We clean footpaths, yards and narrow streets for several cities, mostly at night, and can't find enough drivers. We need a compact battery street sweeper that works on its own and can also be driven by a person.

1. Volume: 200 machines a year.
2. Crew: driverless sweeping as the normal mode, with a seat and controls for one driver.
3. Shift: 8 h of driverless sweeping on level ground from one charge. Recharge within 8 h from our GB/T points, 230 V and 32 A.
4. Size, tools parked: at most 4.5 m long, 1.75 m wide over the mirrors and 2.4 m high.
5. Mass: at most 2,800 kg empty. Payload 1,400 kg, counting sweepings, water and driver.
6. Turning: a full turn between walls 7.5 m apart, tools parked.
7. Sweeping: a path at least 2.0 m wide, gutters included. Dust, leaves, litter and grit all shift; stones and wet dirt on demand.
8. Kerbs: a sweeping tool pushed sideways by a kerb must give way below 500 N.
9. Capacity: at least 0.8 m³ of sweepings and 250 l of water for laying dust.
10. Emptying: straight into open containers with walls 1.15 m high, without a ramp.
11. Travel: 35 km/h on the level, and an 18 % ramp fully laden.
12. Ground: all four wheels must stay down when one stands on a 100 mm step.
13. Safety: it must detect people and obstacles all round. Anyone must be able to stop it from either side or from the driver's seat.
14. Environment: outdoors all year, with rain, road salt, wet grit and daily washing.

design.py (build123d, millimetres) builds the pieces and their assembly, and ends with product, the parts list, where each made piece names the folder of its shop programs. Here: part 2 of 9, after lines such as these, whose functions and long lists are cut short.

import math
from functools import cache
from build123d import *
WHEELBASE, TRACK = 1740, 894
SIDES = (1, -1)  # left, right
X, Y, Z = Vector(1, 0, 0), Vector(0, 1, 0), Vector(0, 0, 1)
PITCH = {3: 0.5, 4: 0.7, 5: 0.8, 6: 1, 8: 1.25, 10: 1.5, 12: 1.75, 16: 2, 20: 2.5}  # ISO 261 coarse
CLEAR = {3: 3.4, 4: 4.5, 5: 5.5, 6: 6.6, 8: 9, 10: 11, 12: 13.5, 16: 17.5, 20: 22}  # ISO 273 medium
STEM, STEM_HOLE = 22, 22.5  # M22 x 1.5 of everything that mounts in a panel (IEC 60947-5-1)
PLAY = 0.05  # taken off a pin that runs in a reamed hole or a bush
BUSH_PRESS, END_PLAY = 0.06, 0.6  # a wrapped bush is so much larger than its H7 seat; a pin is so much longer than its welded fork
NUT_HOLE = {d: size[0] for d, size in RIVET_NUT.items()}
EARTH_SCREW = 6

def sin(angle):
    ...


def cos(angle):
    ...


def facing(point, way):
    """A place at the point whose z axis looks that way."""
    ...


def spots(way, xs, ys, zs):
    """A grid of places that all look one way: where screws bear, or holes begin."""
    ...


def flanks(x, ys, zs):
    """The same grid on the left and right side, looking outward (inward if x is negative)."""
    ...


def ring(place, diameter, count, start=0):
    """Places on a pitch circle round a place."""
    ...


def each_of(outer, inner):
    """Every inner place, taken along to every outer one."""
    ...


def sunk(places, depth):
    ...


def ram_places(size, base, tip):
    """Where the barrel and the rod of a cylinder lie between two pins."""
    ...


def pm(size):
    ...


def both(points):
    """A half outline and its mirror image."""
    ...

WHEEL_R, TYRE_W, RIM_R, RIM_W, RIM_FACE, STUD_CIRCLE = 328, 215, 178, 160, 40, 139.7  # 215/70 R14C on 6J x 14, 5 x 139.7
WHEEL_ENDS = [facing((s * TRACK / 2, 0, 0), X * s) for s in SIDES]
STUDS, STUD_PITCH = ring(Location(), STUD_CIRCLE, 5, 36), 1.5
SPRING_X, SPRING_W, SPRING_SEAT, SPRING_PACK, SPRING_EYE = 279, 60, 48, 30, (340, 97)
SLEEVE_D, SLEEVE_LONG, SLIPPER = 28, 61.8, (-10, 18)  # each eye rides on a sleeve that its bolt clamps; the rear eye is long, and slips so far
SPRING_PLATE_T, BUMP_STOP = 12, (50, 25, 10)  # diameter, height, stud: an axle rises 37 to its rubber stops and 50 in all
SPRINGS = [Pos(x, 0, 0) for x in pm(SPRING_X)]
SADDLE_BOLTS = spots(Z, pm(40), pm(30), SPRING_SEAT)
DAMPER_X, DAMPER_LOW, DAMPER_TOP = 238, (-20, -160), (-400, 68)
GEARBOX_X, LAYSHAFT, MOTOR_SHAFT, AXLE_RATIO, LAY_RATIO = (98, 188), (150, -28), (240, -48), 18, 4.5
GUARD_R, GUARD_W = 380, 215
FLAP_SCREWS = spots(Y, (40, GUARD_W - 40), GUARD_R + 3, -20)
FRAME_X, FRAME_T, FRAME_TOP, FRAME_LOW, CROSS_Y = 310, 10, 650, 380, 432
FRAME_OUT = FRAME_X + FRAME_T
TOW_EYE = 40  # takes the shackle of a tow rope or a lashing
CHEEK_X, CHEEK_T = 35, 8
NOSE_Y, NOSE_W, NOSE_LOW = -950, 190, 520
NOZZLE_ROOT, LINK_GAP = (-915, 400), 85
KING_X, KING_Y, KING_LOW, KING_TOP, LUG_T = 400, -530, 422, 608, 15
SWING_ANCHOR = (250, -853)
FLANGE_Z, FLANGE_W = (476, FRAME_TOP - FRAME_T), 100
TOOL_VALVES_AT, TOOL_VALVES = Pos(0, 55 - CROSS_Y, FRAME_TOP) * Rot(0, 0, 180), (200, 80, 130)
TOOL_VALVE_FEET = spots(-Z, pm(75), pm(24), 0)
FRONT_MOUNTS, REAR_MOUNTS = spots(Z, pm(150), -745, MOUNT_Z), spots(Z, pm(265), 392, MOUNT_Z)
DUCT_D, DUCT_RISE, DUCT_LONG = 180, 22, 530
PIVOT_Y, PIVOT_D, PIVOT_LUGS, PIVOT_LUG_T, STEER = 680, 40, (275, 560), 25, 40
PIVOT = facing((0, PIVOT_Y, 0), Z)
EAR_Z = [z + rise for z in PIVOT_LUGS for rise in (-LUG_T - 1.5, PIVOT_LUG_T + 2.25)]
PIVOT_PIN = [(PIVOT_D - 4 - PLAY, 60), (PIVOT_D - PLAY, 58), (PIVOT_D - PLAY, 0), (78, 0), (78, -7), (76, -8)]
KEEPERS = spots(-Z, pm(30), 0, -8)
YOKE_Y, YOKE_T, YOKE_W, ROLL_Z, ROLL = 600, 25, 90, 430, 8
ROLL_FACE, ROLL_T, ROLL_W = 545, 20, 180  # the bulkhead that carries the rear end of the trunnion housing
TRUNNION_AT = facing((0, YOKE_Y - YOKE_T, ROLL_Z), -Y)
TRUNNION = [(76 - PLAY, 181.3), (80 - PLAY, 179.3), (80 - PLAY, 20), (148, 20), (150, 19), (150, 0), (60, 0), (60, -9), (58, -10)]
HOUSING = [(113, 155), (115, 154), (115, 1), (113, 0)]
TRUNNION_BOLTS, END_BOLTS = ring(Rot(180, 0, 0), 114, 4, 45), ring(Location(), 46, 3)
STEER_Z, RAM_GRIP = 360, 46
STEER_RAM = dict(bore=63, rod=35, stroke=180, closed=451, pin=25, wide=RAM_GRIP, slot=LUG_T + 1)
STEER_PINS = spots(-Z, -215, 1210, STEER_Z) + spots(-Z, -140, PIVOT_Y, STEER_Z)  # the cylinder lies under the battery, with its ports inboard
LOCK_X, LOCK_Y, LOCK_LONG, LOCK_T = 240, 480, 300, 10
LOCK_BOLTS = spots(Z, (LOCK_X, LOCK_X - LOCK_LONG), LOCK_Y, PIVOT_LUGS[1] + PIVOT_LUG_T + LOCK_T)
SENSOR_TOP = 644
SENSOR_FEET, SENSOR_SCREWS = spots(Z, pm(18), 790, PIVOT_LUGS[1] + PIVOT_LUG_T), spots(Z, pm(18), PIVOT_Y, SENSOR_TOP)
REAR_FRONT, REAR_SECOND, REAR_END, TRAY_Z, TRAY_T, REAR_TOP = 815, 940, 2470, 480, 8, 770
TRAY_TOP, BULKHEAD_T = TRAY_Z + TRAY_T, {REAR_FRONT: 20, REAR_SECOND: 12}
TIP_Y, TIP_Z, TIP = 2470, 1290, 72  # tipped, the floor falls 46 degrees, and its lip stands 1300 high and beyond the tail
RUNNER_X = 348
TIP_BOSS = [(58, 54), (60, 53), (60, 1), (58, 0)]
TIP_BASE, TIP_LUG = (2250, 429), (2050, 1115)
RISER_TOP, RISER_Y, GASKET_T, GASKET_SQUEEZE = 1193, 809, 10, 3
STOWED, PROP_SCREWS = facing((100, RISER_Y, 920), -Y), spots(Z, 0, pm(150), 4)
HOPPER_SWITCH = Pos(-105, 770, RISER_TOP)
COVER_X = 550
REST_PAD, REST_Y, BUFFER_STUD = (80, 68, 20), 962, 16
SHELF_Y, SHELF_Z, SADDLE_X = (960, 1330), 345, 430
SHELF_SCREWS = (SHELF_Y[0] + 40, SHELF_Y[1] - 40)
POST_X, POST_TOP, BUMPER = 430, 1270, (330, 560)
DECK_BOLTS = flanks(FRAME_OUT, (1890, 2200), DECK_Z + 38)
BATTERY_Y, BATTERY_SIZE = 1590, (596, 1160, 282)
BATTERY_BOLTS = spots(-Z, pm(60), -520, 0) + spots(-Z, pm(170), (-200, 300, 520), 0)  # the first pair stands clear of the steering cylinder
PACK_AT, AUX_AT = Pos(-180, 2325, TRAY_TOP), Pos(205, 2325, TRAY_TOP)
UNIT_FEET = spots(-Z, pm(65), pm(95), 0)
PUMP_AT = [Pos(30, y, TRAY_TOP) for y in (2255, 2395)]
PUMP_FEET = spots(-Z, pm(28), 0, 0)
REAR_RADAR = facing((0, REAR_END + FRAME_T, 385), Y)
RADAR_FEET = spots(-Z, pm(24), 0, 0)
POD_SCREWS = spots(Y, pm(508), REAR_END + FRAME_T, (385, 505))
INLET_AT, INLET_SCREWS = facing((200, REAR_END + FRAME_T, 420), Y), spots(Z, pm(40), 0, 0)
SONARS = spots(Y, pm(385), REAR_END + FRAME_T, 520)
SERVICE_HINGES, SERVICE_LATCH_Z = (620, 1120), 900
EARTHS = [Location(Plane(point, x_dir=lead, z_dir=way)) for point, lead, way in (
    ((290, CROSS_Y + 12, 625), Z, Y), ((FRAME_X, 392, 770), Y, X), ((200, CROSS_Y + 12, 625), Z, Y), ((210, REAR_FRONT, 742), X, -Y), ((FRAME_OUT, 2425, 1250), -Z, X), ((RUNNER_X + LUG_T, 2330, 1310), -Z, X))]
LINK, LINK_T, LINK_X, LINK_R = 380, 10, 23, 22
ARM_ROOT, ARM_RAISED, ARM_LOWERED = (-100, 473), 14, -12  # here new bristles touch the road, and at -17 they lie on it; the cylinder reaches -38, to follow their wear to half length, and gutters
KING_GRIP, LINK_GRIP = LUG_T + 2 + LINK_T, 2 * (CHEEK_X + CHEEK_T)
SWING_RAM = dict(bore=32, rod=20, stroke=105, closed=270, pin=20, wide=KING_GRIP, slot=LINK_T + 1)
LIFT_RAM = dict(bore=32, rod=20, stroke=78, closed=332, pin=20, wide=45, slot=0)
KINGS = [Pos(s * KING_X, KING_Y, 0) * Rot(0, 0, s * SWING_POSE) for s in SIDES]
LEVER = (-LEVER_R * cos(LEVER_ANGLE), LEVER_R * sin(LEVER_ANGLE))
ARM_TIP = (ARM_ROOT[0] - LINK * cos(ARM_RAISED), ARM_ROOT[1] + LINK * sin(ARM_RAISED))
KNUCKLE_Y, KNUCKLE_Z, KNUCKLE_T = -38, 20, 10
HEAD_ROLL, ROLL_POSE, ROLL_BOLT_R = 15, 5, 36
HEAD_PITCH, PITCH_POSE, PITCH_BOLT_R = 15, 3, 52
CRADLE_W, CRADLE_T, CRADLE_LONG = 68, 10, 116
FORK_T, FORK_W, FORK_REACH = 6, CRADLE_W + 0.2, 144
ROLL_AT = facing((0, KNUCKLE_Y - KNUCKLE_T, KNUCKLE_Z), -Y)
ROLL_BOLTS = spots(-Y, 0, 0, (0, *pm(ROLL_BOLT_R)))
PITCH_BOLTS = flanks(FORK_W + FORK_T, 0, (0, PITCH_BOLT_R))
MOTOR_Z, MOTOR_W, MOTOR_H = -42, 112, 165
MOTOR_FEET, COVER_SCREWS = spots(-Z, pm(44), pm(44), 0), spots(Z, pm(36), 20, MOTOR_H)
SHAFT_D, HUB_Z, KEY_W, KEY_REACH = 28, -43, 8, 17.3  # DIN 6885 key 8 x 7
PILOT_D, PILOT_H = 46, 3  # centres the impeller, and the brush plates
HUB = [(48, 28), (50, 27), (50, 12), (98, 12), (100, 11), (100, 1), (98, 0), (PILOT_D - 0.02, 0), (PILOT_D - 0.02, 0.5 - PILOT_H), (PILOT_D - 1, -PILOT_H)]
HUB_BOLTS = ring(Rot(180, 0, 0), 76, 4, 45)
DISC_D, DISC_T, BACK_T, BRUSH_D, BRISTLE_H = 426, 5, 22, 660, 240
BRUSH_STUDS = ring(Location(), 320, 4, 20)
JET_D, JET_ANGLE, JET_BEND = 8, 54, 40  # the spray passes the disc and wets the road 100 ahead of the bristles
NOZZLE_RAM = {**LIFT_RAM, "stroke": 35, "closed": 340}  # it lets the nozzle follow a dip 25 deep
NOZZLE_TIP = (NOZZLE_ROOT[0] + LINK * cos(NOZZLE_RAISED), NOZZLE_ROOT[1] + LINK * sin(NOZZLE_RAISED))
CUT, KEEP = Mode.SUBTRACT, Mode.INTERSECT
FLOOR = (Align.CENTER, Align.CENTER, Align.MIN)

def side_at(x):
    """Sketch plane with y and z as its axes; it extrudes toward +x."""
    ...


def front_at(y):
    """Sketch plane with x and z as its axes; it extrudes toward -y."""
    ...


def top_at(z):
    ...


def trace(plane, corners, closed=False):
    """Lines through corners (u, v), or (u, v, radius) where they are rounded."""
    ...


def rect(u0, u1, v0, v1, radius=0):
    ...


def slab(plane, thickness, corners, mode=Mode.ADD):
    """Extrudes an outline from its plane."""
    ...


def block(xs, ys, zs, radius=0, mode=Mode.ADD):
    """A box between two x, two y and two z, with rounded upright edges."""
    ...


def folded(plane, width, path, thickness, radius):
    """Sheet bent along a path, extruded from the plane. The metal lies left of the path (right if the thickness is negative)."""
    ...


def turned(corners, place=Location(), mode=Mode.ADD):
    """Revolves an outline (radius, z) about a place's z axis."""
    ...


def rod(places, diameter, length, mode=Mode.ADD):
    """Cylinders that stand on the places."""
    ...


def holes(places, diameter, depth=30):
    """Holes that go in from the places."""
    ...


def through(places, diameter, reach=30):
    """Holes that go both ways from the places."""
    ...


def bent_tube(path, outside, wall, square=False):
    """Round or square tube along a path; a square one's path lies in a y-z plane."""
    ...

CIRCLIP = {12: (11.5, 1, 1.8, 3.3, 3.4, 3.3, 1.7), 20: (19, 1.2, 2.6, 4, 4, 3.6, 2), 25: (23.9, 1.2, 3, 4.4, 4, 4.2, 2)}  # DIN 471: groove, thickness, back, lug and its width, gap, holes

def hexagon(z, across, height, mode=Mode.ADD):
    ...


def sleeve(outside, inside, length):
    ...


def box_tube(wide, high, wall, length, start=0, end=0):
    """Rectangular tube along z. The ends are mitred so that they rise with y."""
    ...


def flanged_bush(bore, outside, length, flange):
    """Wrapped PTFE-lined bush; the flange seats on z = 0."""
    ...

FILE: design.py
def circlip(d):
    """Drawn sprung into its groove, with the gap toward -y."""
    groove, thick, back, lug, wide, gap, hole = CIRCLIP[d]
    inner, across, hanging = groove / 2, (gap + wide) / 2, (Align.CENTER, Align.MAX)
    with BuildPart() as clip:
        with BuildSketch() as flat:
            with Locations((0, 0.2 * back)):
                Circle(inner + 0.8 * back)  # off centre: the ring thins toward its lugs
            with Locations((-across, -0.6 * inner), (across, -0.6 * inner)):
                Rectangle(wide, inner + lug, align=hanging)
            Circle(inner + lug, mode=KEEP)
            Circle(inner, mode=CUT)
            Rectangle(gap, inner + 2 * lug, align=hanging, mode=CUT)
            fillet(flat.vertices(), 0.15 * back)
            with Locations(*((x, -math.sqrt((inner + lug - hole) ** 2 - across**2)) for x in pm(across))):
                Circle(hole / 2, mode=CUT)  # for the pliers
        extrude(amount=thick)
    return clip.part


def pin_outline(d, grip, head=4, collar=8):
    """Diameters and heights of a headed pin from its tip down; the head bears on z = 0."""
    tip = grip + 5
    return [(d - 2 - PLAY, tip), (d - PLAY, tip - 1), (d - PLAY, 0), (d + collar, 0), (d + collar, 0.5 - head), (d + collar - 1, -head)]


def pin_groove(d, grip):
    return CIRCLIP[d][0], grip + END_PLAY, grip + END_PLAY + 0.1 + CIRCLIP[d][1]


def spindle(outside, bore=0, groove=None):
    """A turned piece from its diameters and heights, with chamfered bore and circlip groove."""
    top, low = outside[0][1], outside[-1][1]
    with BuildPart() as part:
        turned([(d / 2, z) for d, z in outside] + ([(bore / 2, low), (bore / 2, top - 0.5), (bore / 2 + 0.5, top)] if bore > 14 else [(bore / 2, low), (bore / 2, top)]))
        if groove:
            turned(rect(groove[0] / 2, groove[0], groove[1], groove[2]), mode=CUT)
    return part.part


def pin(d, grip, head=4, collar=8):
    return spindle(pin_outline(d, grip, head, collar), groove=pin_groove(d, grip))


def clips(pins, grip):
    return sunk(pins, -grip - END_PLAY - 0.05)


def ram_end(size, x, way):
    """Fork or cross tube of a cylinder, with its pin along y."""
    d, wide, slot = size["pin"], size["wide"], size["slot"]
    with BuildPart() as end:
        slab(front_at(wide / 2), wide, [(x + way * neck(size), -0.8 * d), (x + way * neck(size), 0.8 * d), (x - way * 0.8 * d, 0.8 * d, 0.79 * d), (x - way * 0.8 * d, -0.8 * d, 0.79 * d)])
        through(spots(Y, x, 0, 0), d + 0.1, wide)
        if slot:
            block((x - way * d, x + way * (neck(size) - 10)), pm(slot / 2), pm(d), mode=CUT)
    return end.part


def neck(size):
    return size["pin"] * (2.2 if size["slot"] else 1.2) + 8 * (size["pin"] < 20 and size["slot"] > 0)


def ram_barrel(size, ports=True):
    """Welded double-acting cylinder along x from its rear pin; the ports look along z."""
    bore, tail, front = size["bore"] / 2, neck(size), size["closed"] - neck(size) - 3
    with BuildPart() as barrel:
        turned([(0, tail), (1.2 * bore, tail), (1.2 * bore, front), (size["rod"] / 2 + 0.05, front), (size["rod"] / 2 + 0.05, tail + size["stroke"] + 8 + bore), (bore, tail + size["stroke"] + 8 + bore), (bore, tail + 6), (0, tail + 6)], facing((0, 0, 0), X))
        add(ram_end(size, 0, 1))
        if ports:
            rod(spots(Z, (tail + 12, tail + size["stroke"] + bore), 0, 1.1 * bore), 18, 10)
    return barrel.part


def ram_rod(size):
    """Piston, rod and end, drawn closed."""
    bore, tail, front = size["bore"] / 2 - 0.05, neck(size) + 7, size["closed"] - neck(size) + 1
    with BuildPart() as piston:
        turned([(0, tail), (bore, tail), (bore, tail + bore), (size["rod"] / 2, tail + bore), (size["rod"] / 2, front), (0, front)], facing((0, 0, 0), X))
        add(ram_end(size, size["closed"], -1))
    return piston.part


# ================================================================ the product's tables
def made(folder, material, finish):
    return {"folder": folder, "material": material, "finish": finish}


def bought(name, finish, material, grams, threads=(), **more):
    return {"bought": name, "finish": finish, "material": material, "grams": grams, **({"threads": list(threads)} if threads else {}), **more}


def taps(places, d, depth, male=False, pitch=None):
    return [{"male": male, "d": d, "pitch": pitch or PITCH[d], "from": at.position, "to": (at * Pos(0, 0, -depth)).position} for at in places]


def stem(length, male=True):
    return [{"male": male, "d": STEM, "pitch": 1.5, "from": [0, 0, -1 * male], "to": [0, 0, -length]}]


def ram_name(size):
    return "hydraulic cylinder {bore}/{rod} x {stroke}, {ends} for {pin} mm pins, 180 bar{sensor}".format(
        **size, ends="bushed fork ends" if size["slot"] else "bushed cross tubes", sensor=", with built-in CAN stroke sensor" * (size is not STEER_RAM))


def copies(name, first, last):
    return [f"{name}-{k}" for k in range(first, last + 1)]


def joined(kind, copy, *others):
    return [[copy, other, kind] for other in others]


def put(way, travel, *names):
    return {"put": list(names), "from": way, "travel": travel}


def hinge(name, on, place, span=None, moves=None, **more):
    """A hinge about a place's z axis; the body that it moves has its name, unless one is given."""
    return {"name": name, "type": "hinge", "on": on, "moves": moves or name, "at": place.position, "axis": place.z_axis.direction, **({"range": span} if span else {}), **more}


def ram_joints(name, on, size, base, tip):
    """A cylinder's barrel swings on its rear pin, and its rod slides in the barrel."""
    line = tip.position - base.position
    out = line.length - size["closed"]
    return [hinge(name + " barrel", on, base), {"name": name + " rod", "type": "slide", "on": name + " barrel", "moves": name + " rod", "at": tip.position, "axis": line.normalized(), "range": [-out, size["stroke"] - out]}]


def loop(first, second, place):
    return {"between": [first, second], "at": place.position, "axis": place.z_axis.direction}


def drive(joint, by, rated, peak, speed, **more):
    return {"joint": joint, "by": by, "rated": rated, "peak": peak, "speed": speed, **more}

# ================================================================ front frame
def spring_eyes(y):
    through(spots(X, 0, (y - SPRING_EYE[0], y + SPRING_EYE[0]), WHEEL_R + SPRING_EYE[1]), CLEAR[16])


@cache
def make_front_side_plate():
    with BuildPart() as plate:
        slab(side_at(0), FRAME_T, [(-CROSS_Y, FRAME_LOW), (-260, FRAME_LOW, 30), (-150, TRAY_Z, 60), (150, TRAY_Z, 60), (300, 260, 30), (CROSS_Y, 260), (CROSS_Y, FRAME_TOP),
                                   (280, FRAME_TOP, 40), (140, 730, 200), (-140, 730, 200), (-280, FRAME_TOP, 40), (-CROSS_Y, FRAME_TOP)])
        spring_eyes(0)
        through(spots(X, 0, 375, 310), TOW_EYE)
    return plate.part


def make_front_cross_plate():
    with BuildPart() as plate:
        slab(front_at(-CROSS_Y), FRAME_T, both([(KING_X + 60, FRAME_LOW, 20), (KING_X + 60, FRAME_TOP, 10)]))
        for s in SIDES:
            slab(front_at(-CROSS_Y), FRAME_T, rect(s * 90, s * 215, 490, 620, 25), CUT)  # way for hoses and cables
    return plate.part


@cache
def make_cross_flange():
    """Two of them make the cross plate a channel, which carries the nose and the arms."""
    with BuildPart() as flange:
        block(pm(FRAME_X), (-CROSS_Y, FLANGE_W - CROSS_Y), (0, FRAME_T))
        through(each_of([Pos(0, 0, -FRAME_TOP) * TOOL_VALVES_AT], TOOL_VALVE_FEET), CLEAR[8])
    return flange.part


def make_joint_plate():
    with BuildPart() as plate:
        slab(front_at(CROSS_Y + 12), 12, both([(FRAME_OUT, 260, 10), (FRAME_OUT, FRAME_TOP), (150, FRAME_TOP, 10), (90, FRAME_TOP - 45, 30)]))
        through([TRUNNION_AT], HOUSING[1][0] + 0.4, 300)
        for s in SIDES:
            slab(front_at(CROSS_Y + 12), 12, rect(s * 115, s * 215, 340, 520, 40), CUT)
        through(EARTHS[0:3:2], EARTH_SCREW)
    return plate.part


@cache
def make_spring_hanger():
    with BuildPart() as plate:
        slab(side_at(-FRAME_T / 2), FRAME_T, [(CROSS_Y, FRAME_LOW - WHEEL_R), (SPRING_EYE[0] - 35, FRAME_LOW - WHEEL_R, 25), (SPRING_EYE[0] - 35, 146, 25), (CROSS_Y, 146)])
        through(spots(X, 0, *SPRING_EYE), CLEAR[16])
        through(spots(X, 0, -DAMPER_TOP[0], DAMPER_TOP[1]), CLEAR[12])
    return plate.part


@cache
def make_nose_plate():
    y, z = NOZZLE_ROOT
    with BuildPart() as plate:
        slab(side_at(0), CHEEK_T, [(-CROSS_Y - FRAME_T, 490), (-CROSS_Y - FRAME_T, FRAME_TOP), (NOSE_Y + 16, FRAME_TOP), (NOSE_Y, FRAME_TOP - 16), (NOSE_Y, z - 35, 30), (-860, z - 35, 60), (-720, z + 15, 30), (-660, 530, 50)])
        through(spots(X, 0, y, (z, z + LINK_GAP)), 20)
    return plate.part


def make_nose_deck():
    with BuildPart() as deck:
        folded(side_at(-NOSE_W), 2 * NOSE_W, [(NOSE_Y, NOSE_LOW), (NOSE_Y, FRAME_TOP), (-690, FRAME_TOP)], FRAME_T, 12)
        through(FRONT_MOUNTS, CLEAR[10])
    return deck.part


@cache
def make_mount_pad():
    with BuildPart() as pad:
        block(pm(FRAME_OUT - REAR_MOUNTS[0].position.X), pm(CROSS_Y + 12 - REAR_MOUNTS[0].position.Y), (-FRAME_T, 0), 5)
        through([Location()], CLEAR[10])
    return pad.part


@cache
def make_king_lug():
    root = -CROSS_Y - FRAME_T - KING_Y
    with BuildPart() as lug:
        slab(top_at(0), LUG_T, both([(50, root), (28, -32, 30)]))
        through([Location()], 20)
    return lug.part


@cache
def make_swing_anchor():
    x, y = SWING_ANCHOR
    with BuildPart() as lug:
        slab(top_at(-5), 10, [(CHEEK_X + CHEEK_T, NOSE_Y + 20), (x + 24, y - 22, 22), (x + 24, y + 24, 20), (x - 32, y + 24, 15), (x - 56, y + 48, 20), (x - 32, -CROSS_Y - FRAME_T), (x - 72, -CROSS_Y - FRAME_T), (x - 96, -760, 40), (CHEEK_X + CHEEK_T, -760)])
        through(spots(Z, x, y, 0), 20)
    return lug.part


@cache
def make_joint_gusset():
    """Two of them tie the roll bulkhead to the joint plate."""
    with BuildPart() as gusset:
        slab(top_at(0), PIVOT_LUG_T, both([(FRAME_X, CROSS_Y + 12), (FRAME_X, CROSS_Y + 26, 10), (LOCK_X + 28, LOCK_Y + 26, 20), (ROLL_W, ROLL_FACE - ROLL_T)]))
        through([Pos(at.position.X, at.position.Y, 0) for at in LOCK_BOLTS], 16)
    return gusset.part


@cache
def make_roll_bulkhead():
    with BuildPart() as plate:
        slab(front_at(ROLL_FACE), ROLL_T, rect(*pm(ROLL_W), 260, 620, 10))
        through([TRUNNION_AT], HOUSING[1][0] + 0.4, 300)
    return plate.part


@cache
def make_roll_stop():
    with BuildPart() as stop:
        slab(top_at(-10), 20, [(YOKE_W, ROLL_FACE), (YOKE_W, YOKE_Y - 3, 3), (YOKE_W + 20, YOKE_Y - 3, 3), (YOKE_W + 80, ROLL_FACE)])
    return stop.part


@cache
def make_bump_pad():
    with BuildPart() as pad:
        block(pm(FRAME_X - SPRING_X), pm(60), (0, LUG_T), 3)
    return pad.part


def make_duct():
    return sleeve(DUCT_D, DUCT_D - 6, DUCT_LONG)


@cache
def make_duct_bar():
    return box_tube(30, 30, 3, 2 * FRAME_X)


@cache
def make_mudguard():
    with BuildPart() as guard:
        folded(side_at(0), GUARD_W, [(-GUARD_R, -40), (-GUARD_R, GUARD_R), (GUARD_R, GUARD_R), (GUARD_R, -40)], 3, GUARD_R)
        through(FLAP_SCREWS, NUT_HOLE[6])
    return guard.part


@cache
def make_mud_flap():
    with BuildPart() as flap:
        slab(front_at(GUARD_R + 8), 5, rect(0, GUARD_W, -190, 0, 12))
        through(FLAP_SCREWS, CLEAR[6])
    return flap.part


@cache
def make_flap_strip():
    with BuildPart() as strip:
        slab(front_at(GUARD_R + 11), 3, rect(5, GUARD_W - 5, -35, -5, 4))
        through(FLAP_SCREWS, CLEAR[6])
    return strip.part


# ================================================================ centre joint
def make_yoke_plate():
    with BuildPart() as plate:
        slab(front_at(YOKE_Y), YOKE_T, rect(*pm(YOKE_W), EAR_Z[0] - 15, EAR_Z[3] + LUG_T + 15, 6))
        through([TRUNNION_AT], 60.4)
        through(each_of([TRUNNION_AT], TRUNNION_BOLTS), CLEAR[16])
    return plate.part


@cache
def make_yoke_ear():
    with BuildPart() as ear:
        slab(top_at(0), LUG_T, both([(YOKE_W - 10, YOKE_Y - PIVOT_Y), (42, 55, 50)]))
        through([Location()], PIVOT_D)
        through(KEEPERS, 8)
    return ear.part


def make_steering_arm():
    x, y, z = STEER_PINS[1].position
    with BuildPart() as arm:
        slab(top_at(z - LUG_T / 2), LUG_T, [(YOKE_W - 10, YOKE_Y), (-YOKE_W + 5, YOKE_Y), (x - 32, y - 28, 28), (x - 32, y + 30, 26), (x + 32, y + 30, 20), (x + 42, y + 12, 15), (YOKE_W - 10, YOKE_Y + 45, 10)])
        through(STEER_PINS[1:], 25)
    return arm.part


def make_trunnion():
    with BuildPart() as trunnion:
        add(spindle(TRUNNION))
        through(TRUNNION_BOLTS, 16)
        holes(sunk(END_BOLTS, -TRUNNION[0][1]), 12, 24)
    return trunnion.part


def make_trunnion_housing():
    return spindle(HOUSING, 85)


@cache
def make_trunnion_bush():
    return sleeve(85 + BUSH_PRESS, 80, 40)


@cache
def make_thrust_washer():
    return sleeve(115, 80.5, 3)


def make_trunnion_cap():
    with BuildPart() as cap:
        Cylinder(57.5, 12, align=FLOOR)
        through(END_BOLTS, CLEAR[12])
    return cap.part


@cache
def make_pivot_pin():
    with BuildPart() as part:
        add(spindle(PIVOT_PIN))
        through(KEEPERS, CLEAR[8])
    return part.part


@cache
def make_pivot_bush():
    return flanged_bush(PIVOT_D, 44, 26, 53)


@cache
def make_ram_pin():
    return pin(25, RAM_GRIP)


@cache
def make_circlip_25():
    return circlip(25)


def make_steering_barrel():
    return ram_barrel(STEER_RAM)


def make_steering_rod():
    return ram_rod(STEER_RAM)


def make_sensor_bridge():
    foot = SENSOR_FEET[0].position
    with BuildPart() as bridge:
        folded(side_at(-32), 64, [(foot.Y + 18, foot.Z), (foot.Y - 30, foot.Z), (foot.Y - 30, SENSOR_TOP), (PIVOT_Y - 25, SENSOR_TOP)], -3, 4)
        through(SENSOR_FEET, CLEAR[8])
        through(SENSOR_SCREWS, CLEAR[5])
    return bridge.part


def make_angle_sensor():
    with BuildPart() as sensor:
        block(pm(26), pm(20), (-22, 0), 12)
        holes(spots(Z, pm(18), 0, 0), 5, 12)
    return sensor.part


def make_sensor_magnet():
    return sleeve(20, 5, 5)


# ================================================================ rear frame
@cache
def make_rear_side_plate():
    front, cross = REAR_FRONT + BULKHEAD_T[REAR_FRONT], WHEELBASE + CROSS_Y
    with BuildPart() as plate:
        slab(side_at(0), FRAME_T, [(front, 300), (1250, 300, 60), (WHEELBASE - CROSS_Y + 40, FRAME_LOW, 30), (WHEELBASE - 260, FRAME_LOW, 30), (WHEELBASE - 150, TRAY_Z, 60), (WHEELBASE + 150, TRAY_Z, 60),
                                   (WHEELBASE + 260, FRAME_LOW, 30), (cross - 0.2, FRAME_LOW), (cross - 0.2, TRAY_Z), (cross + 12.2, TRAY_Z), (cross + 12.2, FRAME_LOW), (REAR_END, FRAME_LOW),
                                   (REAR_END, TIP_Z - 75, 20), (TIP_Y + 50, TIP_Z - 28, 30), (TIP_Y + 50, TIP_Z + 100, 48), (1900, 940, 300), (1600, REAR_TOP, 300), (front, REAR_TOP)])
        spring_eyes(WHEELBASE)
        block((0, FRAME_T), [REST_Y + half for half in pm(REST_PAD[1] / 2 + 0.3)], (REAR_TOP - REST_PAD[2], REAR_TOP), mode=CUT)
        through(spots(X, 0, *TIP_BASE), 36)
        through(spots(X, 0, 2410, 428), TOW_EYE)
        through(spots(X, 0, TIP_Y, TIP_Z), 60.4)
        through(DECK_BOLTS[:2], CLEAR[8], 2 * FRAME_OUT)
        slab(side_at(0), FRAME_T, [(1960, 880, 12), (2380, 880, 30), (2380, 1140, 20), (2280, 1140, 40)], CUT)
        slab(side_at(0), FRAME_T, rect(2210, 2350, 560, 780, 40), CUT)
        slab(side_at(0), FRAME_T, rect(860, 920, 560, 660, 25), CUT)
        through(EARTHS[4:5], EARTH_SCREW, 2 * FRAME_OUT)
    return plate.part


def bulkhead(y, low, top, window):
    back, thick = front_at(y + BULKHEAD_T[y]), BULKHEAD_T[y]
    slab(back, thick, rect(*pm(FRAME_OUT if y == REAR_FRONT else FRAME_X), low, top, 3))
    slab(back, thick, rect(*window, STEER_Z + 48, 25), CUT)  # for the steering cylinder
    for s in SIDES:
        slab(back, thick, rect(s * 185, s * 285, 605, 715, 25), CUT)  # ways for cables and hoses


def make_front_bulkhead():
    with BuildPart() as plate:
        bulkhead(REAR_FRONT, 260, REAR_TOP, (-215, -70, STEER_Z - 48))
        holes(EARTHS[3:4], EARTH_SCREW, 12)
    return plate.part


def make_second_bulkhead():
    with BuildPart() as plate:
        bulkhead(REAR_SECOND, 300, REAR_TOP - REST_PAD[2], (-235, -50, 250))
    return plate.part


@cache
def make_pivot_lug():
    with BuildPart() as lug:
        slab(top_at(0), PIVOT_LUG_T, both([(110, REAR_FRONT), (110, REAR_FRONT - 14, 10), (0, PIVOT_Y - 140, 52)]))
        through([PIVOT], 44)
        through([Pos(at.position.X, at.position.Y, 0) for at in SENSOR_FEET], 8)
    return lug.part


@cache
def make_steering_anchor():
    """A web of the side plate, from the second bulkhead to the spring bearer."""
    x, y, z = STEER_PINS[0].position
    front, back = REAR_SECOND + BULKHEAD_T[REAR_SECOND], WHEELBASE - CROSS_Y - FRAME_T
    with BuildPart() as anchor:
        slab(top_at(z - LUG_T / 2), LUG_T, [(-FRAME_X, back), (-FRAME_X, front), (30 - FRAME_X, front), (50 - FRAME_X, y - 40, 15), (x + 32, y - 30, 28), (x + 32, back)])
        through(STEER_PINS[:1], 25)
    return anchor.part


@cache
def make_rest_pad():
    """Let into the side plate, so that the hopper's weight goes straight down it."""
    with BuildPart() as pad:
        block(pm(REST_PAD[0] / 2), pm(REST_PAD[1] / 2), (-REST_PAD[2], 0), 3)
        through([Location()], 10)
    return pad.part


def make_lock_lug():
    y = LOCK_Y + LOCK_LONG
    with BuildPart() as lug:
        slab(top_at(PIVOT_LUGS[1]), PIVOT_LUG_T, [(LOCK_X - 35, REAR_FRONT), (LOCK_X - 26, y - 26, 24), (LOCK_X + 26, y - 26, 24), (LOCK_X + 35, REAR_FRONT)])
        through(spots(Z, LOCK_X, y, PIVOT_LUGS[1]), 16)
    return lug.part


def make_steering_lock():
    """Drawn stowed. For service it is turned about its left bolt and bolted to the lock lug."""
    with BuildPart() as bar:
        block((LOCK_X - LOCK_LONG - 26, LOCK_X + 26), (LOCK_Y - 24, LOCK_Y + 24), (-LOCK_T, 0), 23)
        through([Pos(at.position.X, LOCK_Y, 0) for at in LOCK_BOLTS], CLEAR[16])
    return bar.part


def make_battery_tray():
    with BuildPart() as tray:
        block(pm(FRAME_X), (BATTERY_Y - BATTERY_SIZE[1] / 2, REAR_END), (TRAY_Z, TRAY_TOP))
        through(each_of([Pos(0, BATTERY_Y, TRAY_Z)], BATTERY_BOLTS), CLEAR[12])
        through(each_of([PACK_AT, AUX_AT], UNIT_FEET), CLEAR[8])
        through(each_of(PUMP_AT, PUMP_FEET), CLEAR[6])
    return tray.part


def make_spring_bearer():
    with BuildPart() as plate:
        slab(front_at(WHEELBASE - CROSS_Y), FRAME_T, rect(*pm(FRAME_X), STEER_Z - 20, TRAY_Z))
    return plate.part


def make_ram_bearer():
    with BuildPart() as plate:
        slab(front_at(WHEELBASE + CROSS_Y + 12), 12, rect(*pm(RUNNER_X + 35), FRAME_LOW, TRAY_Z, 5))
    return plate.part


def make_bumper_plate():
    with BuildPart() as plate:
        slab(front_at(REAR_END + FRAME_T), FRAME_T, rect(*pm(COVER_X - 20), *BUMPER, 15))
        through(each_of([REAR_RADAR], RADAR_FEET), CLEAR[8])
        through(POD_SCREWS, 6)
        through([REAR_RADAR], 18)
        through([INLET_AT], 56.4)
        through(each_of([INLET_AT], INLET_SCREWS), 6)
        through(SONARS, STEM_HOLE)
    return plate.part


@cache
def make_ram_lug():
    front = WHEELBASE + CROSS_Y + 12
    with BuildPart() as lug:
        slab(side_at(-LUG_T / 2), LUG_T, [(front, FRAME_LOW + 5), (REAR_END, FRAME_LOW + 5), (REAR_END, TRAY_Z), (TIP_BASE[0] + 60, TIP_BASE[1] + 32, 40), (front, TIP_BASE[1] + 32)])
        through(spots(X, 0, *TIP_BASE), 25)
    return lug.part


@cache
def make_tip_boss():
    return spindle(TIP_BOSS, 28)


@cache
def make_tip_bush():
    return flanged_bush(25, 28, 16.5, 35)


def make_tower_tube():
    return box_tube(60, 60, 4, 2 * FRAME_X)


def make_riser_stand():
    with BuildPart() as stand:
        folded(side_at(-130), 260, [(PIVOT_Y - 125, RISER_TOP - 6), (RISER_Y, RISER_TOP - 6), (RISER_Y, REAR_TOP - 100)], 6, 8)
        through([PIVOT * Pos(0, 0, RISER_TOP)], DUCT_D - 6)
        through(each_of([STOWED], PROP_SCREWS), 6)
        through([HOPPER_SWITCH], STEM_HOLE)
    return stand.part


@cache
def make_spigot():
    return sleeve(DUCT_D, DUCT_D - 6, 60)


def make_inlet_gasket():
    return sleeve(220, DUCT_D - 6, GASKET_T)


@cache
def make_outrigger():
    with BuildPart() as bracket:
        folded(front_at(20), 40, [(FRAME_OUT + 4, -58), (FRAME_OUT + 4, -30), (COVER_X - 1, -30), (COVER_X - 1, 25)], 4, 5)
        through(spots(X, COVER_X, 0, 10), NUT_HOLE[6])
    return bracket.part


@cache
def make_tank_shelf():
    half = (SHELF_Y[1] - SHELF_Y[0]) / 2
    with BuildPart() as shelf:
        folded(front_at(half), 2 * half, [(FRAME_OUT, SHELF_Z + 60), (FRAME_OUT, SHELF_Z), (COVER_X - 1, SHELF_Z), (COVER_X - 1, SHELF_Z + 50)], 4, 5)
        through(spots(X, COVER_X, pm(SHELF_SCREWS[1] - SHELF_Y[0] - half), SHELF_Z + 34), NUT_HOLE[6])
        through(spots(Z, SADDLE_X, pm(half - 14), SHELF_Z), NUT_HOLE[8])
    return shelf.part


@cache
def make_tail_post():
    with BuildPart() as post:
        add(box_tube(40, 40, 3, POST_TOP - BUMPER[1]))
        holes(spots(Y, 0, 20, [z + step - BUMPER[1] for z in SERVICE_HINGES for step in pm(25)]), NUT_HOLE[6], 5)
    return post.part


# ================================================================ axles and wheels
def axle_beam():
    """Tube, spindles, spring saddles, damper lugs and brake flanges, as both axles have them."""
    for end in WHEEL_ENDS:
        turned([(0, -TRACK / 2), (45, -TRACK / 2), (45, -85), (70, -85), (70, -73), (30, -73), (30, -45), (25, -45), (25, 66), (0, 66)], end)
    for s in SIDES:
        block((s * (SPRING_X - 52), s * (SPRING_X + 52)), pm(45), (20, SPRING_SEAT))
        block((s * DAMPER_X, s * (DAMPER_X + 25)), (DAMPER_LOW[0] - 18, 25), (DAMPER_LOW[1] - 18, -20))
    holes(each_of(SPRINGS, SADDLE_BOLTS), 12, 24)
    holes(flanks(-DAMPER_X, *DAMPER_LOW), 12, 25)


AXLE_TAPS = taps(each_of(SPRINGS, SADDLE_BOLTS), 12, 24) + taps(flanks(-DAMPER_X, *DAMPER_LOW), 12, 25)
DRIVE_AXLE = "drive axle 2.2 t with 18:1 two-stage helical gearbox, limited-slip differential, disc brakes and 24 kW 400 V PM motor with resolver"
IDLE_AXLE = "idle axle 3 t with taper-roller hubs, disc brakes and spring-applied parking brake"


def gear_case(inset):
    x0, x1 = GEARBOX_X[0] + inset, GEARBOX_X[1] - inset
    for centre, radius in (((0, 0), 140), (LAYSHAFT, 92), (MOTOR_SHAFT, 110 if not inset else 45)):
        rod(spots(X, x0, *centre), 2 * (radius - inset), x1 - x0, CUT if inset else Mode.ADD)


def make_drive_axle():
    with BuildPart() as axle:
        axle_beam()
        gear_case(0)
        gear_case(8)
        through([facing((0, 0, 0), X)], 32, TRACK)
        rod(spots(X, GEARBOX_X[0] + 2, *LAYSHAFT), 30.1, GEARBOX_X[1] - GEARBOX_X[0] - 4, CUT)
        rod(spots(X, GEARBOX_X[0], *MOTOR_SHAFT), 30.1, GEARBOX_X[1] - GEARBOX_X[0] - 2, CUT)
    return axle.part


def make_idle_axle():
    with BuildPart() as axle:
        axle_beam()
        through([facing((0, 0, 0), X)], 74, SPRING_X - 60)
    return axle.part


def make_traction_stator():
    with BuildPart() as motor:
        turned([(15.05, 0), (100, 0), (100, 20), (105, 20), (105, 235), (90, 255), (40, 255), (40, 275), (0, 275), (0, 262), (15.05, 262), (15.05, 232), (61, 232), (61, 22), (15.05, 22)])
        block((95, 135), (-45, 45), (25, 125), 8)  # terminal box
    return motor.part


def make_traction_rotor():
    with BuildPart() as rotor:
        turned([(0, -87), (15, -87), (15, -36), (18.3, -36), (18.3, -10), (15, -10), (15, 30), (60, 30), (60, 224), (15, 224), (15, 261), (0, 261)])
    return rotor.part


def make_layshaft():
    with BuildPart() as shaft:
        turned([(0, 3), (15, 3), (15, 10), (73.5, 10), (73.5, 36), (27.5, 36), (27.5, 80), (15, 80), (15, 87), (0, 87)])
    return shaft.part


def half_shaft(inner):
    turned([(0, inner), (15, inner), (15, 70), (50, 70), (50, 78), (0, 78)])


def make_differential():
    gear = GEARBOX_X[0] - TRACK / 2
    with BuildPart() as shaft:  # crown wheel, cage and left half shaft
        half_shaft(gear + 40)
        turned([(15.1, gear + 10), (62, gear + 10), (62, gear + 42), (124.6, gear + 42), (124.6, gear + 78), (0, gear + 78), (0, gear + 38), (15.1, gear + 38)])
    return shaft.part


def make_half_shaft():
    with BuildPart() as shaft:
        half_shaft(-TRACK / 2 - GEARBOX_X[0] - 37)
    return shaft.part


@cache
def make_hub():
    with BuildPart() as hub:  # with its brake disc and studs
        turned([(45, -57), (56, -57), (56, -45), (125, -45), (125, -33), (56, -33), (56, RIM_FACE - 14), (86, RIM_FACE - 14), (86, RIM_FACE), (53, RIM_FACE), (53, 70), (45, 70), (45, 29), (39, 29), (39, -20), (45, -20)])
        rod(sunk(STUDS, -RIM_FACE), 12, 26)
    return hub.part


@cache
def make_wheel_nut():
    with BuildPart() as nut:
        Cylinder(13, 3, align=FLOOR)
        hexagon(3, 19, 12)
        through([Location()], 12)
    return nut.part


@cache
def make_hub_cap():
    with BuildPart() as cap:
        turned([(48, 70), (50, 70), (50, 84, 8), (0, 84), (0, 82), (48, 82, 6)])
    return cap.part


@cache
def make_bearing_cup():
    with BuildPart() as cup:  # taper roller bearing 32210
        turned([(37.6, 0), (45, 0), (45, 19), (42.6, 19)])
    return cup.part


@cache
def make_bearing_cone():
    with BuildPart() as cone:
        turned([(25, 2), (38, 2), (42.5, 19), (34, 25), (25, 25)])
    return cone.part


@cache
def make_hub_seal():
    return sleeve(90, 60, 10)


@cache
def make_hub_nut():
    return sleeve(70, 50, 11)


@cache
def make_caliper():
    with BuildPart() as caliper:
        block((-152, -88), pm(55), (-73, -12), 20)
        block((-100, -46), pm(40), (-73, -62))
        turned(rect(0, 127, -45.3, -32.7), mode=CUT)
    return caliper.part


def rim(windows, reach):
    """Steel disc wheel 6J x 14; z points outward from its middle plane."""
    half = RIM_W / 2
    with BuildPart() as wheel:
        turned([(53.2, RIM_FACE), (92, RIM_FACE), (118, RIM_FACE + 18), (RIM_R - 10, RIM_FACE + 2), (RIM_R - 4, RIM_FACE - 10), (RIM_R - 4, -half - 4), (RIM_R + 16, -half - 4), (RIM_R + 16, -half), (RIM_R, -half), (RIM_R, half),
                (RIM_R + 16, half), (RIM_R + 16, half + 4), (RIM_R - 6, half + 4, 4), (RIM_R - 6, RIM_FACE + 9), (117, RIM_FACE + 26), (90, RIM_FACE + 8), (53.2, RIM_FACE + 8)])
        holes(sunk(STUDS, -RIM_FACE - 9), CLEAR[12], 10)
        for at in ring(Location(), 0, windows):
            slab(Plane(at), 90, [(98, -0.4 * reach, 6), (150, -reach, 10), (166, 0, 150), (150, reach, 10), (98, 0.4 * reach, 6)] if reach > 30 else rect(128, 152, *pm(reach), 11), CUT)
    return wheel.part


@cache
def make_front_rim():
    return rim(5, 68)


@cache
def make_rear_rim():
    return rim(10, 14)


@cache
def make_tyre():
    half, bead = TYRE_W / 2, RIM_W / 2
    with BuildPart() as tyre:
        turned([(RIM_R, bead), (RIM_R + 18, bead), (RIM_R + 45, half, 50), (WHEEL_R - 42, half, 60), (WHEEL_R, half - 12, 22), (WHEEL_R, 12 - half, 22), (WHEEL_R - 42, -half, 60), (RIM_R + 45, -half, 50), (RIM_R + 18, -bead), (RIM_R, -bead),
                (RIM_R, 14 - bead), (RIM_R + 50, 12 - half), (WHEEL_R - 22, 14 - half, 25), (WHEEL_R - 22, half - 14, 25), (RIM_R + 50, half - 12), (RIM_R, bead - 14)])
        for z in (-57, -19, 19, 57):
            turned(rect(WHEEL_R - 8, WHEEL_R + 1, z - 4, z + 4), mode=CUT)
    return tyre.part


@cache
def make_leaf_spring():
    (y, z), flank = SPRING_EYE, side_at(-SPRING_W / 2)
    with BuildPart() as spring:
        slab(flank, SPRING_W, both([(60, SPRING_SEAT, 150), (y, z - 22), (y, z - 10), (60, SPRING_SEAT + SPRING_PACK)]))
        for radius, mode in ((23, Mode.ADD), (SLEEVE_D / 2 + 0.1, CUT)):
            rod(spots(X, -SPRING_W / 2, -y, z), 2 * radius, SPRING_W, mode)
            slab(flank, SPRING_W, rect(y + SLIPPER[0] - radius, y + SLIPPER[1] + radius, z - radius, z + radius, radius - 0.1), mode)
    return spring.part


@cache
def make_spring_sleeve():
    return sleeve(SLEEVE_D, 16.2, SLEEVE_LONG)


@cache
def make_bump_stop():
    d, high, stud = BUMP_STOP
    with BuildPart() as stop:
        turned([(0, -stud), (4, -stud), (4, 0), (d / 2, 0), (0.4 * d, high, 5), (0, high)])
    return stop.part


@cache
def make_spring_plate():
    with BuildPart() as plate:
        block(pm(57), pm(50), (0, SPRING_PLATE_T), 12)
        through([Location()], 8)
        through(SADDLE_BOLTS, CLEAR[12], 80)
    return plate.part


DAMPER = dict(bore=32, rod=14, stroke=200, closed=390, pin=12.4, wide=44, slot=0)


@cache
def make_damper_tube():
    return ram_barrel(DAMPER, ports=False)


@cache
def make_damper_rod():
    return ram_rod(DAMPER)


def dampers(axle, part):
    return [axle * ram_places(DAMPER, *(facing((x, *end), X) for end in (DAMPER_LOW, DAMPER_TOP)))[part] for x in pm(DAMPER_X - DAMPER["wide"] / 2)]


def bearings(wheels):
    return each_of(wheels, [facing((0, 0, -20), -Z), Pos(0, 0, 29)])

# ================================================================ parallel links, shared by both arms and the nozzle
@cache
def make_link_plate():
    with BuildPart() as plate:
        block((-LINK_R, LINK + LINK_R), pm(LINK_R), pm(LINK_T / 2), LINK_R - 0.5)
        through(spots(Z, (0, LINK), 0, 0), 23)
    return plate.part


@cache
def make_link_sleeve():
    return sleeve(32, 24, 2 * LINK_X)


@cache
def make_arm_bush():
    return flanged_bush(20, 23, 11.5, 30)


@cache
def make_link_pin():
    return pin(20, LINK_GRIP)


@cache
def make_king_pin():
    return pin(20, KING_GRIP)


@cache
def make_circlip_20():
    return circlip(20)


@cache
def make_lift_barrel():
    return ram_barrel(LIFT_RAM)


@cache
def make_lift_rod():
    return ram_rod(LIFT_RAM)


def make_nozzle_barrel():
    return ram_barrel(NOZZLE_RAM)


def make_nozzle_rod():
    return ram_rod(NOZZLE_RAM)


def four_pins(frame, root, tip):
    """The pins of a parallelogram: lower root, upper root, lower tip, upper tip."""
    return [frame * facing((0, y, z + rise), X) for y, z in (root, tip) for rise in (0, LINK_GAP)]


LINKAGES = [four_pins(king, ARM_ROOT, ARM_TIP) for king in KINGS] + [four_pins(Location(), NOZZLE_ROOT, NOZZLE_TIP)]


def link_at(pins, upper):
    """A link starts at its sleeve; the cylinder takes the other end."""
    start, end = (pins[1], pins[3]) if upper else (pins[2], pins[0])
    return Location(Plane(start.position, x_dir=end.position - start.position, z_dir=start.z_axis.direction))


LINK_PLATES = [facing((0, 0, s * (LINK_X + LINK_T / 2)), Z * s) for s in SIDES]

LINK_BUSHES = [at for s in SIDES for at in spots(Z * s, (0, LINK), 0, s * (LINK_X + LINK_T))]


def linkage_joints(name, on, carried, pins, span, ram):
    return [hinge(name + " lift", on, pins[0], span), hinge(name + " upper link", on, pins[1]), hinge(carried, name + " lift", pins[2]), *ram_joints(name + " lift", on, ram, pins[0], pins[3])]


# ================================================================ brush arms
def king_outline(lever):
    with BuildPart() as plate:
        nose = [(-48, -20, 15), (-62, -2, 20), (LEVER[0] - 22, LEVER[1] - 14, 18), (LEVER[0] - 16, LEVER[1] + 24, 18), (-30, 30, 20)] if lever else [(-48, 30, 20)]
        slab(top_at(-LINK_T / 2), LINK_T, [(48, 30, 20), (48, ARM_ROOT[0], 6), (-48, ARM_ROOT[0], 6), *nose])
        through([Location()], 23)
        if lever:
            through([Pos(*LEVER)], 20)
    return plate.part


@cache
def make_king_plate():
    return king_outline(False)


@cache
def make_king_lever():
    return king_outline(True)


@cache
def make_king_cheek():
    y, z = ARM_ROOT
    with BuildPart() as cheek:
        slab(side_at(0), CHEEK_T, [(10, KING_LOW + LINK_T), (10, KING_TOP - LINK_T), (y - 28, KING_TOP - LINK_T, 22), (y - 28, KING_LOW + LINK_T, 22)])
        through(spots(X, 0, y, (z, z + LINK_GAP)), 20)
    return cheek.part


@cache
def make_swing_barrel():
    return ram_barrel(SWING_RAM)


@cache
def make_swing_rod():
    return ram_rod(SWING_RAM)


@cache
def make_knuckle_cheek():
    with BuildPart() as cheek:
        slab(side_at(0), CHEEK_T, [(KNUCKLE_Y, -25), (24, -25, 22), (24, LINK_GAP + 24, 22), (KNUCKLE_Y + 12, LINK_GAP + 24, 15), (KNUCKLE_Y, LINK_GAP - 10)])
        through(spots(X, 0, 0, (0, LINK_GAP)), 20)
    return cheek.part


@cache
def make_knuckle_plate():
    with BuildPart() as plate:
        slab(front_at(KNUCKLE_Y), KNUCKLE_T, rect(*pm(50), KNUCKLE_Z - 56, KNUCKLE_Z + 56, 10))
        through(each_of([Pos(ROLL_AT.position)], ROLL_BOLTS), 10)
    return plate.part


def arc_slot(plane, radius, start, end):
    """A slot round the plane's origin in which an M10 bolt travels between two angles."""
    with BuildSketch(plane) as slot:
        SlotArc(Edge.make_circle(radius, start_angle=start, end_angle=end), 10.4)
    extrude(slot.sketch, amount=100, both=True, mode=CUT)


@cache
def make_head_fork():
    with BuildPart() as back:
        slab(front_at(0), FORK_T, rect(*pm(FORK_W + FORK_T + 4), *pm(58), 4))
        through(ROLL_BOLTS[:1], 10.2, FORK_T)
        for middle in (90, 270):
            arc_slot(front_at(0), ROLL_BOLT_R, middle - HEAD_ROLL, middle + HEAD_ROLL)
    return back.part


@cache
def make_fork_cheek():
    with BuildPart() as cheek:
        slab(side_at(0), FORK_T, [(-FORK_T, -55), (-FORK_T, 55), (-FORK_REACH - 32, 55, 20), (-FORK_REACH - 32, -55, 20)])
        through(spots(X, 0, -FORK_REACH, -25), 10.2)
        arc_slot(Plane((0, -FORK_REACH, -25), x_dir=Y, z_dir=X), PITCH_BOLT_R, 90, 90 + HEAD_PITCH)
    return cheek.part


@cache
def make_motor_cradle():
    with BuildPart() as cradle:
        block(pm(CRADLE_W), pm(CRADLE_LONG / 2), (MOTOR_Z - 6, MOTOR_Z), 2)
        through([Pos(0, 0, MOTOR_Z)], 60.4)
        through(sunk(MOTOR_FEET, MOTOR_Z), CLEAR[8])
    return cradle.part


@cache
def make_cradle_cheek():
    with BuildPart() as cheek:
        slab(side_at(0), CRADLE_T, both([(CRADLE_LONG / 2 - 2, MOTOR_Z), (CRADLE_LONG / 2 - 2, 75, 8)]))
        through(PITCH_BOLTS[:2], 10, 2 * FORK_W)
    return cheek.part


def keyed_shaft(top):
    """A motor's output shaft with its key; the hub bears on the shoulder."""
    turned([(0, HUB_Z + 1), (SHAFT_D / 2 - 0.52, HUB_Z + 1), (SHAFT_D / 2 - 0.02, HUB_Z + 1.5), (SHAFT_D / 2 - 0.02, HUB_Z + HUB[0][1]), (17.5, HUB_Z + HUB[0][1]), (17.5, top), (0, top)])
    block((10, KEY_REACH - 0.3), pm(KEY_W / 2 - 0.02), (HUB_Z + 3, HUB_Z + 26))
    holes([facing((0, 0, HUB_Z + 1), -Z)], 10, 24)


SHAFT_TAP = taps([facing((0, 0, HUB_Z + 1), -Z)], 10, 24)
BRUSH_MOTOR = "sealed brushless motor 24 V 750 W, geared 25:1 to 120 rpm, with Hall sensors and CAN driver"


@cache
def make_brush_motor():
    with BuildPart() as motor:
        block(pm(MOTOR_W / 2), pm(MOTOR_W / 2), (0, 70), 10)
        rod([Pos(0, 0, 70)], MOTOR_W - 4, MOTOR_H - 70)
        rod([Pos(0, 0, -4)], 60, 4)
        holes([facing((0, 0, -4), -Z)], 35.1, 64)
        holes(MOTOR_FEET, 8, 16)
        holes(COVER_SCREWS, 6, 12)
    return motor.part


@cache
def make_brush_shaft():
    with BuildPart() as shaft:
        keyed_shaft(59.8)
    return shaft.part


@cache
def make_keyed_hub():
    with BuildPart() as hub:
        add(spindle(HUB, SHAFT_D))
        block((0, KEY_REACH), pm(KEY_W / 2), (-PILOT_H, HUB[0][1]), mode=CUT)
        through(HUB_BOLTS, 8)
    return hub.part


@cache
def make_end_washer():
    return sleeve(44, CLEAR[10], 5)


@cache
def make_brush_plate():
    with BuildPart() as plate:
        add(sleeve(DISC_D - 6, PILOT_D + 0.3, DISC_T))
        through(HUB_BOLTS, CLEAR[8])
        through(BRUSH_STUDS, CLEAR[10])
    return plate.part


BRUSH = "disc brush 660 mm, polypropylene and steel bristles in a moulded back of four segments, four M10 studs"


@cache
def make_brush_back():
    with BuildPart() as back:
        turned(rect(110, DISC_D / 2, -BACK_T, 0, 2))
        with Locations(*ring(Location(), DISC_D, len(BRUSH_STUDS), 65)):
            Box(DISC_D - 250, 6, 2 * BACK_T, mode=CUT)  # joints between its segments
        rod(BRUSH_STUDS, 10, DISC_T + 14)
    return back.part


@cache
def make_bristles():
    with BuildPart() as bristles:
        turned(rect(150, DISC_D / 2 - 4, -BACK_T - 5, -BACK_T))
        for root, tip, count in ((DISC_D / 2 - 10, BRUSH_D / 2 - 4, 110), (DISC_D / 2 - 26, BRUSH_D / 2 - 34, 90), (DISC_D / 2 - 42, BRUSH_D / 2 - 66, 70)):
            line = Vector(tip - root, 0, -BRISTLE_H)
            with Locations(*each_of(ring(Location(), 0, count, root), [facing((root, 0, -BACK_T - 2.5), line)])):
                Cone(3.5, 4.5, line.length, align=FLOOR)
    return bristles.part


@cache
def make_motor_cover():
    with BuildPart() as cover:
        folded(side_at(-MOTOR_W / 2 - 4), MOTOR_W + 8, [(-62, 48), (-62, MOTOR_H), (58, MOTOR_H)], 2, 6)
        through(COVER_SCREWS, CLEAR[6])
    return cover.part


JET_TOP = MOTOR_H + 2 + JET_D / 2
JET_PATH = trace(side_at(0), [(50, JET_TOP), (-85, JET_TOP, JET_BEND), (-85 - 75 * cos(JET_ANGLE), JET_TOP - 75 * sin(JET_ANGLE))])
JET_AT = facing(JET_PATH @ 1, JET_PATH % 1)


@cache
def make_jet_pipe():
    return bent_tube(JET_PATH, JET_D, 2)


@cache
def make_water_jet():
    with BuildPart() as jet:
        turned([(4, -9), (6, -9), (10, 6), (10, 30), (7, 34), (7, 48), (0.6, 48), (0.6, 40), (2, 38), (2, 1), (4, 1)])
    return jet.part
